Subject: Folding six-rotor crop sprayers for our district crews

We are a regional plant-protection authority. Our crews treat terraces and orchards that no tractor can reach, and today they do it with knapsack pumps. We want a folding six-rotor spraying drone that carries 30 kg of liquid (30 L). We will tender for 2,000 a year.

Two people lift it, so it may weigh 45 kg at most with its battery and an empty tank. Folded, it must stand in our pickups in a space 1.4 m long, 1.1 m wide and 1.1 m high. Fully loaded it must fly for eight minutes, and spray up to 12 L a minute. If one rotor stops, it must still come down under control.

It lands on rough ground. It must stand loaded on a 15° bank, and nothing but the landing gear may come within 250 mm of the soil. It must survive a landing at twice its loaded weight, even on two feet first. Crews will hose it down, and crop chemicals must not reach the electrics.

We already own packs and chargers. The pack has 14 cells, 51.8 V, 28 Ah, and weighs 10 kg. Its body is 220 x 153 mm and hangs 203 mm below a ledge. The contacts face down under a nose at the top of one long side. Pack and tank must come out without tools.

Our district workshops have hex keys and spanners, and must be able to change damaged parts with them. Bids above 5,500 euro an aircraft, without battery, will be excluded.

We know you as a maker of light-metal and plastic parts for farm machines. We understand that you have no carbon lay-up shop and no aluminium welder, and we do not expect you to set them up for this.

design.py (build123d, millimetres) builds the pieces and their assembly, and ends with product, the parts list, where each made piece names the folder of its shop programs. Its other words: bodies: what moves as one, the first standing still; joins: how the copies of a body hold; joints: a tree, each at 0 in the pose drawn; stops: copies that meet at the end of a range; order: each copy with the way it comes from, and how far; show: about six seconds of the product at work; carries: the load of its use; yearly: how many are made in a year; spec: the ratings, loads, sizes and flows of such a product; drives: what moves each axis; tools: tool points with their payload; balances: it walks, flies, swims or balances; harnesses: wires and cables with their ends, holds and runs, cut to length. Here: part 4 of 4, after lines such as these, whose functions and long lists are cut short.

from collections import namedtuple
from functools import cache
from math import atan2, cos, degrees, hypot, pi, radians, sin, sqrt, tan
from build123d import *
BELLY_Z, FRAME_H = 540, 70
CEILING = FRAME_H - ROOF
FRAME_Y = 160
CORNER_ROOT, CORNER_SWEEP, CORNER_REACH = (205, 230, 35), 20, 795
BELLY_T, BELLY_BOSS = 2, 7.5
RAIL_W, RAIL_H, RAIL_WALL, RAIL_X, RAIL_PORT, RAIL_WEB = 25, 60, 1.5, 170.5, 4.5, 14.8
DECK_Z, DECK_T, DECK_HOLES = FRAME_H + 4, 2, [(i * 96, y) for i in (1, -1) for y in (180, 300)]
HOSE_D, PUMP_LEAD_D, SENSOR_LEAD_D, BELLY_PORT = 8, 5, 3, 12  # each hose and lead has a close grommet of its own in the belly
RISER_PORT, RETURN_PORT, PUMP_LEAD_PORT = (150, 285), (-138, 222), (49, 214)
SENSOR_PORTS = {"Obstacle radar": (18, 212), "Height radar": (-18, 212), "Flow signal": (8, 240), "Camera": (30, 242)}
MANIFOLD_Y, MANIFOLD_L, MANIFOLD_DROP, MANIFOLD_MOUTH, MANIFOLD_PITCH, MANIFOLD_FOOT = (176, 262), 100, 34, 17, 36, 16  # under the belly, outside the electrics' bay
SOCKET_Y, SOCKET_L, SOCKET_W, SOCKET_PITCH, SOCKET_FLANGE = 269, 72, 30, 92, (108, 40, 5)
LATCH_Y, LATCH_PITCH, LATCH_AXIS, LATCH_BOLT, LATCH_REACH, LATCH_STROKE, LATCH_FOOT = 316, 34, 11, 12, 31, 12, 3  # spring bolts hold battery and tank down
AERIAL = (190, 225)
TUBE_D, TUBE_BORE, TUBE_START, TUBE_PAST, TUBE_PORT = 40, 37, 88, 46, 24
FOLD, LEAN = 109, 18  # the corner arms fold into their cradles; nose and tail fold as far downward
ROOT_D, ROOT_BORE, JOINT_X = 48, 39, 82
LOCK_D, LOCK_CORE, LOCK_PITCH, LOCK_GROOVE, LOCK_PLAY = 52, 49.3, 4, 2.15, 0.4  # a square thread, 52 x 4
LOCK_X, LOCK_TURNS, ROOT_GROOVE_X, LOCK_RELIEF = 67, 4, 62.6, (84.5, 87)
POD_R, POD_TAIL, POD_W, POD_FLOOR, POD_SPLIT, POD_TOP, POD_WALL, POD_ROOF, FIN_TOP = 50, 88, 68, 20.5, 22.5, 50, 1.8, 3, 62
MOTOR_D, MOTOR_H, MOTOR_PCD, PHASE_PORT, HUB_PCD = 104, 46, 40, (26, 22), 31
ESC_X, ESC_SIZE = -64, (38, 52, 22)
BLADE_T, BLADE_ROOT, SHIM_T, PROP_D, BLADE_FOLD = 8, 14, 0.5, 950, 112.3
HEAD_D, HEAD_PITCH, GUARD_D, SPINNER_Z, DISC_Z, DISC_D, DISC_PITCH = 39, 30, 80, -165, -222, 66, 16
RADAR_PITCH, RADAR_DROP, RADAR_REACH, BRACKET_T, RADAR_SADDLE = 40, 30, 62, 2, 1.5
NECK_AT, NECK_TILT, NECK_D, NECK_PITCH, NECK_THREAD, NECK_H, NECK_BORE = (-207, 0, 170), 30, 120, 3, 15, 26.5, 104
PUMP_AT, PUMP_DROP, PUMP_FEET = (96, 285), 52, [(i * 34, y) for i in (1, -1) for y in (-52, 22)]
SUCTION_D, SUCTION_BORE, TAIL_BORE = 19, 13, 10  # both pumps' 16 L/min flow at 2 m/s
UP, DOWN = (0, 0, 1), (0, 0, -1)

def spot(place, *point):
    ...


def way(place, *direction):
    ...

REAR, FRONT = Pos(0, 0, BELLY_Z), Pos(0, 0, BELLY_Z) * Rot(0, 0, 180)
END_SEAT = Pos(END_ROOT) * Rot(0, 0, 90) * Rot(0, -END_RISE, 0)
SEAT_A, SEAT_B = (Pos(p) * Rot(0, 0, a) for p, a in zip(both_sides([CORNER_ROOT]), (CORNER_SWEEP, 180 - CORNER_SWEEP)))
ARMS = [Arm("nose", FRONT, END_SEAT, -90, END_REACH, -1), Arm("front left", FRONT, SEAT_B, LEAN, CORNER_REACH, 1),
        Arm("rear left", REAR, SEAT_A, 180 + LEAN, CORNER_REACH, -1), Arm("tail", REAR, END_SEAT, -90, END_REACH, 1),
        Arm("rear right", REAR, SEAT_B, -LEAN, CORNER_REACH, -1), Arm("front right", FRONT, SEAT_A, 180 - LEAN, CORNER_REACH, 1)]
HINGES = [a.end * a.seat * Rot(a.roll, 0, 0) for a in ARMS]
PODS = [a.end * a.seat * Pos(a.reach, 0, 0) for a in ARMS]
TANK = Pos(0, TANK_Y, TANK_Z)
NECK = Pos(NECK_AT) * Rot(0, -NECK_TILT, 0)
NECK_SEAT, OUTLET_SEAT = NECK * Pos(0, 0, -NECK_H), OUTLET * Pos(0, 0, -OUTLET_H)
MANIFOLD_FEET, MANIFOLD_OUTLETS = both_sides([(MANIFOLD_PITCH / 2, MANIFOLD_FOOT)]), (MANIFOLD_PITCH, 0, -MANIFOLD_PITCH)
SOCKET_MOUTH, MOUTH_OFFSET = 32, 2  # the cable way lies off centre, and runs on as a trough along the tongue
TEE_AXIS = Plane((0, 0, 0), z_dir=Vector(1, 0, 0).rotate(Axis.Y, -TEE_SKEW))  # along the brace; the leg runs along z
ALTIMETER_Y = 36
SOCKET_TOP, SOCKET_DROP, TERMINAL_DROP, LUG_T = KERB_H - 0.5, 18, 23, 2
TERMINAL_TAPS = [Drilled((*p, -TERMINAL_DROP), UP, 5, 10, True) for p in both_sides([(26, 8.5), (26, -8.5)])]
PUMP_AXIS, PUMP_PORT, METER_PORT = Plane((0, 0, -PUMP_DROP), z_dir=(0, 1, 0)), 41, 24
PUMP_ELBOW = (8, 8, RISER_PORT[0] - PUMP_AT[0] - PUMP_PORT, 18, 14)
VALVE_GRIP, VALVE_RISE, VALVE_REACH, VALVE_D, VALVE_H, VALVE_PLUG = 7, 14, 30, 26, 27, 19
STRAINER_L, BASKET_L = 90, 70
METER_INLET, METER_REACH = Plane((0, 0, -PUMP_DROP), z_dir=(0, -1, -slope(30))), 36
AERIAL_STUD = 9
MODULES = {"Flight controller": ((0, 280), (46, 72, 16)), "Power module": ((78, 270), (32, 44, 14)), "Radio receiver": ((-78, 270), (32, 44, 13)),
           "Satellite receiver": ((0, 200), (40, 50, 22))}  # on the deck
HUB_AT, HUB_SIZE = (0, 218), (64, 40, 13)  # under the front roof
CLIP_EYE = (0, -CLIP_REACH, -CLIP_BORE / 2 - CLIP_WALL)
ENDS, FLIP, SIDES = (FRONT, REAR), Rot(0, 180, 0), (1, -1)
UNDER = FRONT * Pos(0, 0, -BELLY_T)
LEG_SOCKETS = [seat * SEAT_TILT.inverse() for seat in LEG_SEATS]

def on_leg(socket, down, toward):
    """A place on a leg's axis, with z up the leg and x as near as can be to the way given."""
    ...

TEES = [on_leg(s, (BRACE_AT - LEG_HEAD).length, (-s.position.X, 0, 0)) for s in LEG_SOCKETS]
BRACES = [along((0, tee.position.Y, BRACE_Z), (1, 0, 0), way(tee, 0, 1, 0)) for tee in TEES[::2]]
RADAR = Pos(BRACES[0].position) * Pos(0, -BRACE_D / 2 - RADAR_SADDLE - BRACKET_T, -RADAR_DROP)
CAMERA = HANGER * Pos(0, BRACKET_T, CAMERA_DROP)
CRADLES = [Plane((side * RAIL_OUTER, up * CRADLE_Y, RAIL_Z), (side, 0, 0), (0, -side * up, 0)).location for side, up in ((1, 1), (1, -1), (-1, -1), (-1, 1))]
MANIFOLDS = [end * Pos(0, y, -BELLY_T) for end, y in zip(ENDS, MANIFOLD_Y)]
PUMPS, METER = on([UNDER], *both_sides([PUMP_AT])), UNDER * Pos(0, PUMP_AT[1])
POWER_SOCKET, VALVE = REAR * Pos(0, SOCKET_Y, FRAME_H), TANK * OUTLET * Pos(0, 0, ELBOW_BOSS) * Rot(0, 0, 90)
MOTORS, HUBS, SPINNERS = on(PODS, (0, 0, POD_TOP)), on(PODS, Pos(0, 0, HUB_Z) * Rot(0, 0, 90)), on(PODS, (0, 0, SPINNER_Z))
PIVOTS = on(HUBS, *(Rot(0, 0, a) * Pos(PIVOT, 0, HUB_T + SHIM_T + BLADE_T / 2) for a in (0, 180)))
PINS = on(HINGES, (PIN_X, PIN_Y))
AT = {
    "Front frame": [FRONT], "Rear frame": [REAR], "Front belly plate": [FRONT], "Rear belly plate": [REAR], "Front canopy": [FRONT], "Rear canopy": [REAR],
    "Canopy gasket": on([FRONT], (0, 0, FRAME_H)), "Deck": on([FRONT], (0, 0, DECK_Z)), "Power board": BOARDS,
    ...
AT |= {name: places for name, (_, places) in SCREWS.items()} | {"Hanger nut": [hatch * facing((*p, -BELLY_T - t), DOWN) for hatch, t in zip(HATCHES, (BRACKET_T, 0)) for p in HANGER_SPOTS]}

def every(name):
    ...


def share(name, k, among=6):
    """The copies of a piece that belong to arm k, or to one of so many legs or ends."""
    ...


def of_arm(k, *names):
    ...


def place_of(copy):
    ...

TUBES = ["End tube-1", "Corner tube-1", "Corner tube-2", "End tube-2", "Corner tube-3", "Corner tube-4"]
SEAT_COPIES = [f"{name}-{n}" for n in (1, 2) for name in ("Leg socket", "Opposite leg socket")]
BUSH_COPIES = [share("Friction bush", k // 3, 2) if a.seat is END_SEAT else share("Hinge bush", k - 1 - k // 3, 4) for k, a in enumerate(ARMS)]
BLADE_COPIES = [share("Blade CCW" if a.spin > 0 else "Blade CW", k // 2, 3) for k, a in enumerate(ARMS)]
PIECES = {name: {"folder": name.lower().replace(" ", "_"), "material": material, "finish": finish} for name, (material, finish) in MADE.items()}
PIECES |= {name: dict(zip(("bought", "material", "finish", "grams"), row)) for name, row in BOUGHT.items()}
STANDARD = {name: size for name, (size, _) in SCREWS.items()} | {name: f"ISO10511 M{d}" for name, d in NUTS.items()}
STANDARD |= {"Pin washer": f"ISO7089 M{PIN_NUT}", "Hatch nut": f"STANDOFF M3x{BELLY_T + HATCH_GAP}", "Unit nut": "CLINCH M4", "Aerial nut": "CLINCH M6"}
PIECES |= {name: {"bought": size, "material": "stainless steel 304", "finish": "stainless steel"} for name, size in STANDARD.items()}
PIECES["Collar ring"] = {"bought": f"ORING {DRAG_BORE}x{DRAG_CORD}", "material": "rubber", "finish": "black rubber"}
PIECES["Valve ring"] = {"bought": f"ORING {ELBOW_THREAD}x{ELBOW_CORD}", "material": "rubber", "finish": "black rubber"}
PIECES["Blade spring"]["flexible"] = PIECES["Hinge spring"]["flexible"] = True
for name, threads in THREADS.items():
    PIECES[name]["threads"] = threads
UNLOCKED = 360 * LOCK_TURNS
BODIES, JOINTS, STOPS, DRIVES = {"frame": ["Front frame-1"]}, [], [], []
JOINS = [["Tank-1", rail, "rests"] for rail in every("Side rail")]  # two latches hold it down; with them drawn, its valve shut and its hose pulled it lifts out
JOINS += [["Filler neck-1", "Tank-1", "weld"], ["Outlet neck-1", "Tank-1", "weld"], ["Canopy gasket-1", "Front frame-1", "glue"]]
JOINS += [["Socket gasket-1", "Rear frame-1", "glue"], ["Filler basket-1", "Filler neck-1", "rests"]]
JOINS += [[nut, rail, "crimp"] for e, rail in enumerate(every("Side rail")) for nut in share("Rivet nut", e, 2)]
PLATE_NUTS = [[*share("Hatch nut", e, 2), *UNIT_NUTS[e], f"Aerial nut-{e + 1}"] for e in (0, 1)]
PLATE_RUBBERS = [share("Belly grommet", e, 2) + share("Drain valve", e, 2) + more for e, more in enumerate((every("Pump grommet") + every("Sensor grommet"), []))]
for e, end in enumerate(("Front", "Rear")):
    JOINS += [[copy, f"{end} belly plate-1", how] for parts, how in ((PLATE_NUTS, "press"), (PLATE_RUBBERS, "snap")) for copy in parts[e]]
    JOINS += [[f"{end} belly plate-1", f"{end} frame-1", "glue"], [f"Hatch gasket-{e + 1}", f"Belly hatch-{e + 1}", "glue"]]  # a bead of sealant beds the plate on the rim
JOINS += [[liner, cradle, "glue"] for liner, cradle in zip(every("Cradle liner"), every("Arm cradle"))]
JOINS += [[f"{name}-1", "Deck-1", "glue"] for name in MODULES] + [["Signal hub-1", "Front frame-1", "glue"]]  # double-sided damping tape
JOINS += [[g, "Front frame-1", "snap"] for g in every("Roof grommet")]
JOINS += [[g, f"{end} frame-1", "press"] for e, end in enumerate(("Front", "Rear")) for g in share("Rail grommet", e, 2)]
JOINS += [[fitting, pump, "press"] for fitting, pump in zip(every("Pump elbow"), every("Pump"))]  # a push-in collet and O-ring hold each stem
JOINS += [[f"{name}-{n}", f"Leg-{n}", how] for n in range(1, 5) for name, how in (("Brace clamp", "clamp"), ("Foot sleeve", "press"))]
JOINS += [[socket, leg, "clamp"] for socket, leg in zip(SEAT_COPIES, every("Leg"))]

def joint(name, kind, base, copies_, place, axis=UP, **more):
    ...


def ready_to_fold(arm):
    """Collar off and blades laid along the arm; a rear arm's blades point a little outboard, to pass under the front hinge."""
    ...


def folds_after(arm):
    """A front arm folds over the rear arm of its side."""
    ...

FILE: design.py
for k, arm in enumerate(ARMS):
    n, fold, rotor = k + 1, f"{arm.name} arm", f"{arm.name} rotor"
    carried = of_arm(k, "Hinge socket", "Tube screw", "Pod saddle", "Pod housing", "Clamp cap", "Clamp screw", "Pod screw", "Arm lamp", "Speed controller", "Motor stator",
                     "Motor bearing", "Motor screw", "Stem socket", "Stem screw", "Nozzle stem", "Atomiser housing", "Atomiser stator", "Atomiser screw")
    keeper = BUSH_COPIES[k][0] if arm.seat is END_SEAT else f"Lock collar-{n}"  # a folded corner arm is held by its cradle
    joint(fold, "hinge", "frame", [TUBES[k], *BUSH_COPIES[k], *carried], PINS[k], range=[0, FOLD], after=folds_after(arm.name), holds_by=[keeper, f"Hinge root-{n}"])
    joint(f"{arm.name} collar", "screw", fold, of_arm(k, "Lock collar", "Collar ring"), HINGES[k] * Pos(JOINT_X, 0, 0), (1, 0, 0), pitch=LOCK_PITCH, range=[0, UNLOCKED], comes_out=True)
    joint(rotor, "hinge", fold, of_arm(k, "Motor rotor", "Prop hub", "Hub screw", "Prop plate", "Blade screw", "Blade washer", "Blade spring"), MOTORS[k])
    for j, letter in enumerate("AB"):
        joint(f"{arm.name} blade {letter}", "hinge", rotor, [BLADE_COPIES[k][j], share("Blade bush", k)[j]], PIVOTS[2 * k + j], range=[-BLADE_FOLD, BLADE_FOLD],
              holds_by=[share("Blade washer", k)[2 * j + 1], BLADE_COPIES[k][j]])
    joint(f"{arm.name} atomiser", "hinge", fold, of_arm(k, "Atomiser rotor", "Atomiser disc", "Disc screw"), SPINNERS[k])
    STOPS += [{"joint": fold, "at": angle, "between": [f"Hinge socket-{n}", f"Hinge root-{n}"]} for angle in (0, FOLD)]
    DRIVES += [{"joint": rotor, "by": of_arm(k, "Motor stator", "Motor rotor"), "rated": 5, "peak": 11, "speed": 4000 * 6},
               {"joint": f"{arm.name} atomiser", "by": of_arm(k, "Atomiser stator", "Atomiser rotor"), "rated": 0.035, "peak": 0.07, "speed": 12000 * 6}]
    JOINS += [[TUBES[k], f"Hinge socket-{n}", "glue"], [f"Arm lamp-{n}", TUBES[k], "glue"], [f"Pod saddle-{n}", TUBES[k], "clamp"], [f"Clamp cap-{n}", TUBES[k], "clamp"]]
    JOINS += [[bush, f"Hinge socket-{n}", "press"] for bush in BUSH_COPIES[k]] + [[bush, foil, "press"] for bush, foil in zip(share("Blade bush", k), BLADE_COPIES[k])]
    JOINS += [[f"Nozzle stem-{n}", f"{name}-{n}", "glue"] for name in ("Stem socket", "Atomiser housing")]  # both threads are bonded, and the disc's drag tightens them
    JOINS.append([f"Speed controller-{n}", f"Pod housing-{n}", "glue"])  # heat-conducting adhesive, under the fins
for n, side in ((1, "right"), (2, "left")):
    joint(f"{side} pump", "hinge", "frame", [f"Pump rotor-{n}"], PUMPS[n - 1] * PUMP_AXIS.location)
    DRIVES.append({"joint": f"{side} pump", "by": [f"Pump-{n}", f"Pump rotor-{n}"], "rated": 0.2, "peak": 0.5, "speed": 3500 * 6})
joint("filler cap", "screw", "frame", ["Filler cap-1", "Filler seal-1", "Vent valve-1"], TANK * NECK, pitch=NECK_PITCH, range=[0, 2520], comes_out=True)
for n, name in enumerate(("left tank latch", "right tank latch", "battery latch"), 1):
    joint(name, "slide", "frame", [f"Latch bolt-{n}"], AT["Latch bolt"][n - 1], (-1, 0, 0), range=[0, LATCH_STROKE], holds_by=[f"Latch case-{n}", f"Latch bolt-{n}"])
joint("tank valve", "hinge", "frame", ["Valve plug-1"], VALVE, range=[0, 90], holds_by=["Tank elbow-1", "Valve plug-1"])
joint("battery", "slide", "frame", ["Battery-1"], AT["Battery"][0], range=[0, 260], comes_out=True, after={"battery latch": LATCH_STROKE}, holds_by=["Latch bolt-3", "Battery-1"])
JOINS += [["Filler seal-1", "Filler cap-1", "press"], ["Vent valve-1", "Filler cap-1", "snap"]]


# ---------------------------------------------------------------- order of assembly
def put(what, direction=UP, travel=60, by=None):
    """One step; the way it comes from is given in the coordinates of its first copy, or of the place named."""
    what = [what] if isinstance(what, str) else what
    return {"put": what, "from": way(place_of(what[0]) if by is None else by, *direction), "travel": travel}


def drive_in(fasteners, travel=None):
    """Steps for screws or nuts, those that point the same way together."""
    sets = {}
    for copy in fasteners:
        sets.setdefault(tuple(round(v, 3) for v in way(place_of(copy), *UP)), []).append(copy)
    size = STANDARD.get(fasteners[0].rsplit("-", 1)[0], "")
    return [put(same, UP, travel or (float(size.split("x")[1]) if "x" in size else 8) + 2) for same in sets.values()]


def group(name, first, *steps):
    return {"group": name, "steps": [{"put": [first] if isinstance(first, str) else first}, *steps]}


def drawn_back(*bolts):
    return {"aside": {bolt: way(place_of(bolt), -1, 0, 0) * LATCH_STROKE for bolt in bolts}}


WORLD, OUTBOARD = Location(), (1, 0, 0)
ORDER = [{"put": ["Bay divider-1"]}, *(put(rail, OUTBOARD) for rail in every("Side rail")), *drive_in(every("Divider screw")),
         put("Front frame-1", (0, 1, 0)), put("Rear frame-1", (0, 1, 0)), *drive_in(every("Rail screw")), *drive_in(every("Rail grommet")),
         *drive_in(every("Bay guide")), *drive_in(every("Guide screw"), 30),
         *(put(cradle, OUTBOARD) for cradle in every("Arm cradle")), *(put(nut, (0, -CRADLES[k // 2].position.Y, 0), 20, WORLD) for k, nut in enumerate(every("Cradle nut"))),
         *drive_in(every("Cradle screw")), *drive_in(every("Cradle liner"), 30),
         *drive_in(every("Rivet nut")), put("Socket gasket-1"), put("Battery socket-1"), put(every("Socket spacer")), *drive_in(every("Socket screw")),
         *(put([f"Latch case-{n}", f"Latch bolt-{n}"], UP, 30) for n in (1, 2, 3)), *drive_in(every("Latch screw")), put(["Aerial-1", "Long aerial-1"]), put(every("Roof grommet"), DOWN, 80),
         *(step for n in (1, 2) for step in (group(f"board {n}", f"Power board-{n}"), put(f"@board {n}", DOWN, 80, WORLD))),
         *drive_in(every("Board screw")), *drive_in(every("Terminal screw")), put("Signal hub-1", UP, 80),
         put("Deck-1"), *drive_in(every("Deck screw")), put([f"{name}-1" for name in MODULES])]
for k, arm in enumerate(ARMS):
    n = k + 1
    ORDER += [put(f"Hinge root-{n}", OUTBOARD), *drive_in(share("Root screw", k)),
              group(f"tube {n}", f"Hinge socket-{n}", *drive_in(BUSH_COPIES[k]), put(TUBES[k], OUTBOARD, 80), *drive_in(share("Tube screw", k))),
              put(f"@tube {n}", OUTBOARD, 60, HINGES[k]), *(put(spring, UP, 10) for spring in share("Hinge spring", k // 3, 2) if arm.seat is END_SEAT),
              put(f"Hinge pin-{n}", UP, 58), put(f"Pin washer-{n}", UP, 14), put(f"Pin nut-{n}", UP, 14),
              group(f"collar {n}", f"Lock collar-{n}", put(f"Collar ring-{n}", DOWN, 40)),
              {"put": [f"@collar {n}"], "lead": LOCK_PITCH, "at": HINGES[k].position, "path": [way(HINGES[k], *OUTBOARD) * far for far in (LOCK_PITCH * LOCK_TURNS, arm.reach)]},
              put(f"Pod saddle-{n}"), put(f"Clamp cap-{n}", DOWN), *drive_in(share("Clamp screw", k)),
              put(f"Stem socket-{n}", DOWN), *drive_in(share("Stem screw", k)), put(f"Nozzle stem-{n}", DOWN, 30), put(f"Atomiser housing-{n}", DOWN, 30),
              put(of_arm(k, "Atomiser stator", "Atomiser rotor"), DOWN, 70), *drive_in(share("Atomiser screw", k), 30),
              put(f"Atomiser disc-{n}", DOWN, 30), *drive_in(share("Disc screw", k)), put(f"Arm lamp-{n}", OUTBOARD, 30),
              group(f"drive {n}", f"Pod housing-{n}", put(of_arm(k, "Motor stator", "Motor rotor", "Motor bearing")), *drive_in(share("Motor screw", k)),
                    put(f"Speed controller-{n}")),
              put(f"@drive {n}", UP, 50, PODS[k]), *drive_in(share("Pod screw", k))]
ORDER += [put(every("Cable clip"), DOWN, 70), *drive_in(every("Clip screw"))]
PUMPING = [*(put([f"Pump-{n}", f"Pump rotor-{n}"], DOWN, 20) for n in (1, 2)), *drive_in(every("Pump screw")),
           put("Flow meter-1", DOWN, 80), *drive_in(every("Meter screw")), *drive_in(every("Pump elbow"))]
for e, end in enumerate(("Front", "Rear")):
    ORDER += [group(f"{end} plate", f"{end} belly plate-1", put(PLATE_NUTS[e], UP, 10, WORLD), put(PLATE_RUBBERS[e], DOWN, 15), put(f"Radio aerial-{e + 1}", UP, 15),
                    put(f"Manifold-{e + 1}", DOWN), *drive_in(share("Manifold screw", e, 2)), *([] if e else PUMPING)),
              put(f"@{end} plate", DOWN, 60, WORLD), *drive_in(share("Belly screw", e, 2))]
    legs = [group(f"leg {n}", f"Leg-{n}", {"put": [f"Foot sleeve-{n}"], "along": f"Leg-{n}"}, put(f"Brace clamp-{n}", UP, 220)) for n in (2 * e + 1, 2 * e + 2)]
    ORDER.append(group(f"{end} legs", f"Brace-{e + 1}", *legs, *(put(f"@leg {j + 1}", tuple(-TEE_AXIS.z_dir), 40, TEES[j]) for j in (2 * e, 2 * e + 1)),
                       *(put(socket) for socket in SEAT_COPIES[2 * e:2 * e + 2]),
                       *(step for name in ("Leg screw", "Leg nut", "Pinch screw", "Brace screw", "Brace nut") for step in drive_in(share(name, e, 2))),
                       put(share("Skid coupler", e, 2), (0, -1, 0), 40, ENDS[e])))
ORDER += [group("camera", "Camera bracket-1", put(["Nose camera-1", *every("Camera lens")], (0, 1, 0)), *drive_in(share("Sensor screw", 1, 2)))]
for e, carried in enumerate(([put("@camera", DOWN, 30, WORLD)], [])):
    ORDER += [group(f"hatch {e + 1}", f"Belly hatch-{e + 1}", put(f"Hatch gasket-{e + 1}"), *carried, *drive_in(share("Hanger screw", e, 2)), *drive_in(share("Hanger nut", e, 2))),
              put(f"@hatch {e + 1}", DOWN, 10, WORLD)]
ORDER += [*drive_in(every("Hatch screw")),
          group("landing gear", "@Front legs", put(every("Skid"), UP, 40), put("@Rear legs", (0, 1, 0), 40, WORLD), *drive_in(every("Coupler screw")), *drive_in(every("Coupler nut")),
                put(every("Radar saddle"), DOWN, 20),
                group("radars", "Radar bracket-1", put("Height radar-1", DOWN), *drive_in(share("Sensor screw", 0, 2))),
                put("@radars", (0, -1, 0), 90, RADAR), put("Obstacle radar-1", (0, -1, 0)), *drive_in(every("Radar screw"))),
          put("@landing gear", DOWN, 60, WORLD), *drive_in(every("Seat screw")),
          put("Canopy gasket-1"), put("Front canopy-1", UP, 150), put("Rear canopy-1", UP, 150), *drive_in(every("Canopy screw")),
          group("tank", "Tank-1", put("Filler neck-1"), put("Outlet neck-1"), put("Strainer-1", UP, 120), put("Outlet seal-1"),
                group("outlet", "Outlet cap-1", put("Valve ring-1"), put(["Tank elbow-1", "Valve plug-1"])), put("@outlet", UP, 60, VALVE), put("Filler basket-1", UP, 100)),
          put("@tank", UP, 450, WORLD) | drawn_back("Latch bolt-1", "Latch bolt-2"),
          group("cap", "Filler cap-1", put("Filler seal-1", DOWN), put("Vent valve-1", UP, 15)), put("@cap", UP, 40, TANK * NECK)]
for k in range(6):
    washers = share("Blade washer", k)
    ORDER += [put(share("Prop hub", k)), *drive_in(share("Hub screw", k)), put(washers[::2]),
              *(step for foil, bush in zip(BLADE_COPIES[k], share("Blade bush", k)) for step in (group(f"bushed {foil}", foil, put(bush)), put(f"@bushed {foil}", by=HUBS[k]))),
              put(washers[1::2]), put(share("Blade spring", k)),
              put(share("Prop plate", k)), *drive_in(share("Blade screw", k))]
ORDER.append(put("Battery-1", UP, 340) | drawn_back("Latch bolt-3"))

# ---------------------------------------------------------------- wiring and plumbing
# Rails: VBAT 51.8 V from the battery: 165 A in a loaded hover, 250 A with all drives at their rating, 545 A for seconds. The socket bears 300 A, 600 A for 10 s;
#   one 25 mm2 pair, soldered to its board on the bench and bolted to the socket, feeds each power board (128 A rated; 275 A warms the pair 0.6 K a second).
#   12 V 3 A and 5 V 2 A from the power module, behind a 5 A fuse; 12 V 0.1 A in each pod from its speed controller.
# Rotor motors: speed controller in the pod, AWG10 phases; AWG10 with an XT90 at each end from the nearer board, 27 A hovering, 41 A rated, 90 A for seconds; no brake or encoder,
#   and no fuse that could drop a rotor: each controller limits its current, and reports speed, current, temperature and faults on its REPORT wire.
# Battery: its gauge sends current, charge, cell volts and temperature through the socket's data tongue to the hub.
# Atomisers and arm lamps: plugged into the pod's speed controller. Pumps: own controllers, each on a fused XT30 branch, commanded through the hub, unplugged from outside.
# Flow meter, radars, camera: the hub. Aerials: coax to the satellite receiver and to the radio. Stop: disarming by radio; the battery's switch, or pulling it, cuts all.
# Pins: XT90 and XT30 have minus on 1 and plus on 2; a pump's A-coded M8 has plus on 1, minus on 3, its signal on 4 and the signal's return on 2.
# Hoses pass through the frames unbroken: all their joints lie under the belly.
VOLTS, DRIVE_AMPS, PHASE_AMPS, BRANCH_AMPS = 51.8, 41, 43, (0.8, 2, 2)  # the branches: avionics and two pumps
HARNESSES = []
CUT = {  # free lengths of each harness's stretches, in the order of its runs
    "Nose arm": (73, 150, 630, 144, 149), "Tail arm": (73, 150, 580, 144, 149), "Nose hose": (18, 935), "Tail hose": (18, 880),
    **{f"{a.name.capitalize()} {part}": lengths for a in ARMS if a.reach == CORNER_REACH for part, lengths in (("arm", (33, 142, 935, 144, 149)), ("hose", (18, 1230 if a.end is REAR else 1200)))},
    **{f"{a.name.capitalize()} {part}": (length,) for a in ARMS for part, length in (("motor", 88), ("atomiser", 250), ("lamp", 115))},
    "Rear supply": (200,), "Front supply": (805,), "Front commands": (260,), "Rear commands": (170, 105, 505, 205, 110), "Avionics supply": (280,),
    "Controller supply": (34,), "Radio link": (33,), "Position link": (12,), "Hub link": (210,), "Front radio": (280,), "Rear radio": (152, 655), "Aerial 1": (80, 140), "Aerial 2": (80, 140),
    "Pump 1": (49, 20, 205, 50), "Pump 2": (49, 20, 175, 50), "Pump 1 suction": (31,), "Pump 2 suction": (31,), "Pump 1 delivery": (35, 600, 135), "Pump 2 delivery": (180,),
    "Suction": (183,), "Flow signal": (42, 57), "Camera": (120, 65), "Obstacle radar": (75, 125, 220, 59), "Height radar": (90, 125, 220, 55),
}


def wire_end(copy, by, place, at, out, row=None, **more):
    return {"on": copy, "by": by, "at": spot(place, *at), "out": way(place, *out), **({"row": way(place, *row)} if row else {}), **more}


def board_end(end, ref):
    return {"board": f"Power board-{1 + (end is REAR)}", "ref": ref, "fitted_in_place": True, "keyed": "label"}


def tie(copy, place, at, direction, **more):
    return {"tie": copy, "at": spot(place, *at), "along": way(place, *direction), **more}


def taped(end, at, direction, d):
    """The hold of a thin lead under a frame's roof."""
    return {"tape": {"by": "tape", "on": "Rear frame-1" if end is REAR else "Front frame-1", "at": spot(end, *at, CEILING - d / 2 - 0.1), "along": way(end, *direction)}}


def gland(copy):
    """A close grommet in a belly plate, which grips what passes through it."""
    return {"by": copy, "at": spot(place_of(copy), 0, 0, BELLY_T / 2), "along": UP, "after": "@Rear plate" if place_of(copy).position.Y > 0 else "@Front plate"}


def route(place, *points):
    return [spot(place, *p) for p in points]


def harness(name, after, ends, runs, **more):
    """runs: lists of ends, holds and points, or (list, cover); each stretch gets its cut length."""
    lengths, laid = iter(CUT.get(name, ())), []
    for run in runs:
        stops, cover = run if isinstance(run, tuple) else (run, None)
        via = [item for stop in stops[:-1] for item in ([stop, next(lengths, 0)] if isinstance(stop, str) else [stop])] + stops[-1:]
        laid.append({"via": via, "cover": cover} if cover else via)
    HARNESSES.append({"name": name, "after": after, "ends": ends, "runs": laid, **more})


def lead(name, after, a, b, points, kind, d, amps=None, **more):
    """One cable or hose from a to b."""
    harness(name, after, {"a": a, "b": b}, [["a", *points, "b"]], cables=[{"kind": kind, "d": d, "from": "a", "to": "b", **({"amps": amps} if amps else {})}], **more)


def hose(name, after, a, b, points, d=HOSE_D, **more):
    lead(name, after, a, b, points, {HOSE_D: "PU hose 8x5 black", 12: "PU hose 12x8 white", SUCTION_D: "PU hose 19x13 white"}[d], d, **more)


ESC_FACE, INBOARD, AHEAD, BACK = ESC_X + ESC_SIZE[0] / 2, (-1, 0, 0), (0, 1, 0), (0, -1, 0)
for k, arm in enumerate(ARMS):
    n, title, pod, rear = k + 1, arm.name.capitalize(), PODS[k], arm.end is REAR
    esc, manifold, threaded = f"Speed controller-{n}", MANIFOLDS[rear], f"Atomiser housing-{n}"
    if arm.seat is END_SEAT:
        channel = 1
        to_power, to_signal = [(108, 345, 42), (100, 340, 24)], [(12, 352, 38), (60, 362, 34), (100, 352, 24)]
        # the slack for folding lies under the signal leads, and outboard of the supply leads
        loop = [(45, 331, 16), (8, 325, 9), (-16, 344, 11), (-9, 374, 25)] if rear else [(45, 322, 18), (5, 312, 20), (-22, 335, 26), (-8, 372, 32)]
        wet_loop = [(26, 280, 29), (54, 305, 12), (56, 345, 10), (22, 372, 28)] if rear else [(-2, 206, 30), (-8, 245, 24), (-20, 285, 10), (-42, 335, 12), (-10, 375, 28)]
    else:
        s = 1 if arm.seat is SEAT_A else -1
        channel = 1 - s
        to_power, to_signal, loop = [], [(s * 24, 342, 38), (s * 60, 312, 34), (s * 98, 310, 38)], [(s * 145, 290, 50), (s * 142, 250, 50), (s * 148, 212, 48), (s * 178, 214, 42)]
        wet_loop = ([(s * 66, 270, 29), (s * 108, 298, 14), (s * 142, 284, 10), (s * 152, 244, 14), (s * 172, 222, 26)] if rear
                    else [(s * 68, 182, 28), (s * 105, 232, 26), (s * 145, 245, 26), (s * 175, 226, 28)])
    clip, root, off_tongue = share("Cable clip", rear, 2)[channel], arm.end * arm.seat, way(HINGES[k], *BACK) * MOUTH_OFFSET
    inner = -1 if arm.seat is SEAT_A else 1  # in the tube the hose lies beside the wires, on the side that a corner arm folds to
    harness(f"{title} arm", threaded,
            {"power": board_end(arm.end, f"J{2 + channel}"), "signal": board_end(arm.end, f"J{5 + channel}"),
             "esc": wire_end(esc, "XT90", pod, (ESC_FACE, -3, 39), OUTBOARD, AHEAD), "command": wire_end(esc, "JST GH 4", pod, (ESC_FACE, -19, 43), OUTBOARD, AHEAD)},
            [["power", *route(arm.end, *to_power), "clip"], ["signal", *route(arm.end, *to_signal), "clip"],
             (["clip", *route(arm.end, *loop), spot(root, 5, 0, 6), spot(root, JOINT_X, 0, 6) + off_tongue, spot(root, 200, 0, 6),
               spot(pod, -200, -9 * inner, -4), "fork"], "braid"),
             ["fork", *route(pod, (-16, -3 * inner, 3), (-1, 0, 20), (-10, -2, 37)), "esc"], ["fork", *route(pod, (-22, -4, 12), (-7, -6, 21), (-18, -17, 41)), "command"]],
            holds={"clip": {"by": clip, "at": spot(place_of(clip), *CLIP_EYE), "along": way(place_of(clip), *OUTBOARD)}, "fork": {"at": spot(pod, -90, -8 * inner, -9), "along": way(pod, *OUTBOARD)}},
            wires=[["VBAT", "power.2", "esc.2", "AWG10 red silicone", DRIVE_AMPS], ["GND", "power.1", "esc.1", "AWG10 black silicone", DRIVE_AMPS]],
            cables=[{"kind": "4x0.08 screened cable", "d": 2.6, "from": "signal", "to": "command", "cores": [[net, str(pin), str(pin), colour, 0.02] for pin, (net, colour) in enumerate(
                zip((f"ROTOR{channel + 1}", f"DISC{channel + 1}", f"REPORT{channel + 1}", "GND"), ("white", "yellow", "green", "black")), 1)]}])
    harness(f"{title} motor", esc,
            {"esc": wire_end(esc, "solder", pod, (ESC_FACE, 17, 36), OUTBOARD, AHEAD), "motor": wire_end(f"Motor stator-{n}", "lead", pod, (*PHASE_PORT, POD_TOP), DOWN, AHEAD)},
            [["esc", *route(pod, (4, 19, 30), (21, 21, 35)), "motor"]],
            wires=[[phase, f"esc.{j + 1}", f"motor.{j + 1}", f"AWG10 {colour} silicone", PHASE_AMPS] for j, (phase, colour) in enumerate(zip("UVW", ("blue", "yellow", "orange")))])
    lead(f"{title} atomiser", threaded, wire_end(esc, "JST PA 3", pod, (ESC_FACE, -19, 29), OUTBOARD, AHEAD), wire_end(f"Atomiser stator-{n}", "lead", pod, (5.9, 0, SPINNER_Z), UP),
         route(pod, (-4, -12, 33), (5, -7, 15), (6, -3, -20), (5.9, 0, -60)), "3x0.25 cable", 3, 1)
    lead(f"{title} lamp", threaded, wire_end(esc, "JST GH 2", pod, (ESC_FACE, -19, 36), OUTBOARD, AHEAD), wire_end(f"Arm lamp-{n}", "lead", pod, (TUBE_PAST - 12, 0, 0), INBOARD, AHEAD),
         route(pod, (2, -8, 39), (8, 2, 20), (16, 1, 3)), "2x0.08 cable", 2.2, 0.1)
    port = gland(share("Belly grommet", rear, 2)[channel])
    hose(f"{title} hose", threaded, wire_end(f"Manifold-{1 + rear}", "fitting", manifold, (MANIFOLD_OUTLETS[channel], 0, -MANIFOLD_MOUTH), UP, after=port["after"]),
         wire_end(f"Atomiser stator-{n}", "fitting", pod, (0, 0, SPINNER_Z), UP),
         ["port", *route(arm.end, *wet_loop), spot(root, 5, 0, -7), spot(root, JOINT_X, 0, -7) + off_tongue, spot(root, 200, 0, -8),
          *route(pod, (-200, 11 * inner, -5), (-80, 11 * inner, 2), (-28, 6 * inner, -2), (-4, inner, -26), (-1, 0, -60))], holds={"port": port})

MOUTH_Z = FRAME_H / 2
for name, end, side, points in (
        ("Rear supply", REAR, -1, route(REAR, (-72, 270, 46), (-88, 296, 36), (-64, 314, 24), (-28, 304, 22), (-4, 302, 38))),
        ("Front supply", FRONT, 1, route(REAR, (90, 268, 45), (140, 255, 34), (166, 200, 34), (RAIL_X, FRAME_Y, MOUTH_Z), (RAIL_X, 0, MOUTH_Z))
         + route(FRONT, (-RAIL_X, FRAME_Y, MOUTH_Z), (-160, 192, 36), (-120, 212, 42), (-70, 262, 40), (-24, 292, 30), (-3, 301, 40)))):
    amps = 3 * DRIVE_AMPS + sum(BRANCH_AMPS) * (end is FRONT)
    lugs = {str(pin): spot(POWER_SOCKET, *h.at) for pin, h in enumerate((h for h in TERMINAL_TAPS if h.at[0] * side > 0), 1)}
    socket = wire_end("Battery socket-1", "ring M5", POWER_SOCKET, (side * TERMINAL_TAPS[0].at[0], 0, -TERMINAL_DROP), (side, 0, 0), DOWN, pins=lugs, mm2=25, after=every("Board screw")[-1])  # lugs DIN 46234 5-25
    harness(name, board_end(end, "J1")["board"], {"socket": socket, "board": {"board": board_end(end, "J1")["board"], "ref": "J1"}},
            [["socket", *points, "board"]], wires=[["VBAT", "socket.1", "board.1", "25 mm2 red silicone", amps], ["GND", "socket.2", "board.2", "25 mm2 black silicone", amps]])
OTHER_RAIL = lambda z: route(FRONT, (RAIL_X, FRAME_Y, z), (RAIL_X, 0, z), (RAIL_X, -FRAME_Y, z))


def module_end(name, pins, face, along_face):
    """A socket in the side of a module on the deck."""
    (x, y), (length, width, _) = MODULES[name]
    at = (x + face[0] * length / 2 + abs(face[1]) * along_face, y + face[1] * width / 2 + abs(face[0]) * along_face, DECK_Z + DECK_T + 8)
    return wire_end(f"{name}-1", f"JST GH {pins}" if pins else "lead", FRONT, at, face, (abs(face[1]), abs(face[0]), 0))


def coax_end(name, x, y, leaving):
    """A U.FL socket in the top of a module on the deck; its 3 mm plug passes through the aerial's own tapped hole."""
    (u, v), (_, _, high) = MODULES[name]
    return wire_end(f"{name}-1", "U.FL", FRONT, (u + x, v + y, DECK_Z + DECK_T + high), UP, exit=way(FRONT, *leaving))


def hub_end(x, y, pins=4, **more):
    return wire_end("Signal hub-1", f"JST GH {pins}", FRONT, (HUB_AT[0] + x, HUB_AT[1] + y, CEILING - HUB_SIZE[2]), DOWN, OUTBOARD, **more)


AVIONICS, SENSORS = "Flight controller-1", every("Pod screw")[-1]
COMMANDS = [[net, str(pin), str(pin), colour, 0.02] for pin, (net, colour) in enumerate(
    zip(("GND", *(f"{kind}{k}" for k in (3, 2, 1) for kind in ("REPORT", "DISC", "ROTOR"))), ("black", "brown", "red", "orange", "yellow", "green", "blue", "violet", "grey", "white")), 1)]
COMMAND_CABLE = {"kind": "10x0.05 screened cable", "d": 3.6, "from": "a", "to": "b", "cores": COMMANDS}
harness("Front commands", AVIONICS, {"a": module_end("Flight controller", 10, INBOARD, -26), "b": board_end(FRONT, "J8")},
        [["a", *route(FRONT, (-44, 246, 88), (-50, 216, 92), (-50, 201, 70), (-48, 216, 48), (-22, 290, 44), (4, 322, 36)), "b"]], cables=[COMMAND_CABLE])
harness("Rear commands", AVIONICS, {"a": module_end("Flight controller", 10, OUTBOARD, -26), "b": board_end(REAR, "J8"), "hub": hub_end(24, -12),
                                    "gauge": wire_end("Battery socket-1", "JST GH 4", POWER_SOCKET, (-SOCKET_L / 2, -8, -11), INBOARD, AHEAD)},
        [["a", *route(FRONT, (44, 246, 88), (50, 216, 92), (51, 201, 70), (72, 194, 50)), "fork"], ["hub", *route(FRONT, (34, 200, 36), (80, 186, 44)), "fork"],
         (["fork", spot(FRONT, 148, 190, 50), *OTHER_RAIL(MOUTH_Z + 7), spot(REAR, -164, 200, 56), "tape"], "ties"),
         ["tape", *route(REAR, (-110, 268, 58), (-60, 284, 50), (-8, 322, 38)), "b"], ["tape", spot(REAR, -80, 260, 59), "gauge"]],
        holds={"fork": {"at": spot(FRONT, 115, 192, 50), "along": way(FRONT, *OUTBOARD)}} | taped(REAR, (-140, 240), (0.7, 0.7, 0), 6.2),
        cables=[COMMAND_CABLE, {"kind": "4x0.08 screened cable", "d": 2.6, "from": "hub", "to": "gauge", "amps": 0.05}])
harness("Avionics supply", AVIONICS, {"a": module_end("Power module", 0, BACK, -6), "b": board_end(FRONT, "J9")},
        [["a", *route(FRONT, (66, 222, 90), (54, 200, 86), (50, 195, 68), (44, 215, 42), (10, 262, 40), (-44, 312, 26)), "b"]],
        wires=[["AUX1", "b.2", "a.1", "AWG20 red silicone", 0.8], ["GND", "b.1", "a.2", "AWG20 black silicone", 0.8]])
lead("Controller supply", AVIONICS, module_end("Power module", 6, INBOARD, 4), module_end("Flight controller", 6, OUTBOARD, 0), [], "6x0.14 cable", 3.4, 1)
lead("Radio link", AVIONICS, module_end("Radio receiver", 6, OUTBOARD, 4), module_end("Flight controller", 6, INBOARD, 0), [], "6x0.08 screened cable", 3, 0.3)
lead("Position link", AVIONICS, module_end("Satellite receiver", 4, AHEAD, 0), module_end("Flight controller", 4, BACK, 0), [], "4x0.08 screened cable", 2.6, 0.4)
lead("Hub link", AVIONICS, module_end("Flight controller", 8, INBOARD, -12), hub_end(-24, -12, 8),
     route(FRONT, (-50, 256, 96), (-57, 212, 100), (-52, 195, 72), (-48, 196, 42), (-32, 203, 34)), "8x0.08 screened cable", 3.4, 1)
for name, end, points, holds in (
        ("Front radio", FRONT, route(FRONT, (-118, 345, 26), (-100, 290, 58), (-70, 225, 54)), {}),
        ("Rear radio", REAR, [*route(REAR, (126, 342, 28), (146, 305, 56)), "tape", *route(REAR, (156, 205, 60), (RAIL_X, FRAME_Y, MOUTH_Z + 10), (RAIL_X, 0, MOUTH_Z + 10)),
                              *route(FRONT, (-RAIL_X, FRAME_Y, MOUTH_Z + 10), (-150, 188, 54), (-75, 195, 52))], taped(REAR, (152, 250), AHEAD, 1.8))):
    n = 1 + (end is REAR)
    lead(name, SENSORS, wire_end(f"Radio aerial-{n}", "lead", AT["Radio aerial"][n - 1], (0, 0, -AERIAL_STUD), DOWN), coax_end("Radio receiver", 18 - 12 * n, -16, BACK),
         points + route(FRONT, (-54, 199, 69), (-60, 212, 91)), "coax RG178", 1.8, holds=holds)
for n, (s, mast) in enumerate(zip(SIDES, ("Long aerial-1", "Aerial-1")), 1):
    lead(f"Aerial {n}", AVIONICS, wire_end(mast, "lead", FRONT, (s * AERIAL[0], AERIAL[1], FRAME_H - AERIAL_STUD), (-s, 0, -1)),
         coax_end("Satellite receiver", s * 15, -6, (s, 0, 0)),
         [spot(FRONT, s * 168, 221, 55), "tape", *route(FRONT, (s * 72, 202, 56), (s * 47, 198, 68), (s * 47, 195, 86))], "coax RG178", 1.8,
         holds=taped(FRONT, (s * 118, 214), (s, 0.2, 0), 1.8))

    x, y = s * PUMP_LEAD_PORT[0], PUMP_LEAD_PORT[1]
    plug = wire_end(f"Pump-{n}", "M8 4", UNDER, (s * (PUMP_AT[0] - 27), y, -PUMP_DROP), (-s, 0, 0), exit=UP, after="@Front plate")
    harness(f"Pump {n}", SENSORS, {"pump": plug, "power": board_end(FRONT, f"J{9 + n}"), "hub": hub_end(s * 24, 8, 2, fitted_in_place=True)},
            [(["pump", "port", "fork"], "sleeve"), ["fork", *route(FRONT, (s * 42, 260, 34), (-30, 300, 22), (-46, 331 + 11 * n, 24)), "power"], ["fork", *route(FRONT, (s * 34, 228, 36)), "hub"]],
            holds={"port": gland(f"Pump grommet-{n}"), "fork": {"at": spot(FRONT, x - s, y + 2, 18), "along": way(FRONT, -0.2 * s, 0.3, 1)}},
            wires=[[f"AUX{n + 1}", "power.2", "pump.1", "AWG20 red silicone", 2], ["GND", "power.1", "pump.3", "AWG20 black silicone", 2],
                   ["SPEED", "hub.1", "pump.4", "AWG26 white", 0.01], ["GND", "hub.2", "pump.2", "AWG26 black", 0.01]])
    hose(f"Pump {n} suction", "Flow meter-1", wire_end("Flow meter-1", "fitting", METER, (s * METER_PORT, 0, -PUMP_DROP), (s, 0, 0)),
         wire_end(f"Pump-{n}", "fitting", PUMPS[n - 1], (-s * PUMP_PORT, 0, -PUMP_DROP), (-s, 0, 0)), [], 12)
DELIVERIES = [wire_end(copy, "fitting", place_of(copy), (PUMP_ELBOW[3], 0, PUMP_ELBOW[2]), OUTBOARD) for copy in every("Pump elbow")]
INLETS = [wire_end(copy, "fitting", place_of(copy), (-MANIFOLD_L / 2, 0, -MANIFOLD_DROP), INBOARD) for copy in every("Manifold")]
hose("Pump 1 delivery", SENSORS, DELIVERIES[0] | {"after": "@Front plate"}, INLETS[1] | {"after": "@Rear plate"},
     ["up", *route(FRONT, (156, 253, 28), (RAIL_X - 4, 200, 18)), *OTHER_RAIL(MOUTH_Z - 6), *route(REAR, (-158, 198, 30)), "down", *route(REAR, (-128, 250, -34), (-96, 267, -36))],
     holds={"up": gland("Belly grommet-4"), "down": gland("Belly grommet-8")})
hose("Pump 2 delivery", "Pump elbow-2", DELIVERIES[1], INLETS[0], route(FRONT, (-148, 212, -50), (-116, 177, -40)))
hose("Suction", "@tank", wire_end("Tank elbow-1", "fitting", VALVE, (VALVE_REACH, 0, VALVE_RISE), OUTBOARD),
     wire_end("Flow meter-1", "fitting", METER * METER_INLET.location, (0, 0, METER_REACH), UP), [], SUCTION_D)

GLANDS = dict(zip(SENSOR_PORTS, map(gland, every("Sensor grommet"))))
for name, unit, points, hub, kind, amps in (
        ("Flow signal", wire_end("Flow meter-1", "lead", METER, (8, -18, -24), BACK, after="@Front plate"), [], (0, 10, 5), "5x0.08 cable", 0.02),
        ("Camera", wire_end("Nose camera-1", "lead", CAMERA, (-35, 0, -8), BACK), route(FRONT, (37, 300, -38), (33, 266, -28)), (12, -2, 6), "6x0.08 screened cable", 0.7)):
    lead(name, SENSORS, unit, hub_end(*hub, fitted_in_place=True), [*points, "port"], kind, SENSOR_LEAD_D, amps, holds={"port": GLANDS[name]})
for name, copy, at, out, n, s, hub in (("Obstacle radar", "Obstacle radar-1", (-39, -6, RADAR_DROP - 4), INBOARD, 1, 1, (0, -12)),
                                      ("Height radar", "Height radar-1", (33, ALTIMETER_Y - 12, -7), OUTBOARD, 2, -1, (-12, -2))):
    brace, leg = BRACES[0] * Rot(0, -90, 0), on_leg(LEG_SOCKETS[n - 1], 0, (s, 0, 0))
    ties = {"brace": tie("Brace-1", brace, (-s * 110, -s * 9, 0), (-s, 0, 0), after="@landing gear"), "leg": tie(f"Leg-{n}", leg, (14.5, 0, -115), UP, after="@landing gear")}
    lead(name, SENSORS, wire_end(copy, "lead", RADAR, at, out), hub_end(*hub, fitted_in_place=True),
         ["brace", *route(leg, (26, 0, -165)), "leg", *route(FRONT, (s * 125, 192, -66), (s * 60, 193, -38), (s * 26, 204, -24)), "port"],
         "4x0.08 screened cable", SENSOR_LEAD_D, 0.2, holds=ties | {"port": GLANDS[name]})


# ---------------------------------------------------------------- the product
RUNNING = {f"{a.name} rotor": 1440 * a.spin for a in ARMS} | {f"{a.name} atomiser": -2880 for a in ARMS} | {"left pump": 1440, "right pump": 1440}
product = {
    "name": "Six-rotor folding crop sprayer, 30 L",
    "yearly": 2000,
    "pieces": PIECES, "bodies": BODIES, "joins": JOINS, "joints": JOINTS, "stops": STOPS, "drives": DRIVES, "order": ORDER, "harnesses": HARNESSES,
    "balances": True,
    "tools": [{"on": "Tank-1", "at": spot(TANK, 0, 0, -60), "payload_kg": 30}],
    "carries": [{"on": ["Tank-1"], "newtons": 295}],
    "show": [{"move": RUNNING, "seconds": 2.5, "steady": True},
             {"move": {name: value for a in ARMS for name, value in ready_to_fold(a.name).items()}, "seconds": 1},
             {"move": {f"{a.name} arm": FOLD for a in ARMS if "front" not in a.name}, "seconds": 1},
             {"move": {f"{a.name} arm": FOLD for a in ARMS if "front" in a.name}, "seconds": 1}],
    "spec": {"grams": 36000,
             "volts": VOLTS, "watts": 8500, "run_hours": 0.135,
             # 0.5 m of liquid and the relief valve's 0.02 bar; from the tank's valve on, hoses lead through meter, pumps and manifolds to the six atomisers
             "flows": [{"of": "water", "bar": 0.07, "in": spot(TANK * OUTLET_SEAT, 0, 0, -STRAINER_L - 5), "out": spot(VALVE, VALVE_REACH - 2, 0, VALVE_RISE),
                        "open": {"tank valve": 0}, "shut": {"tank valve": 90}, "bore": 9}]},
}
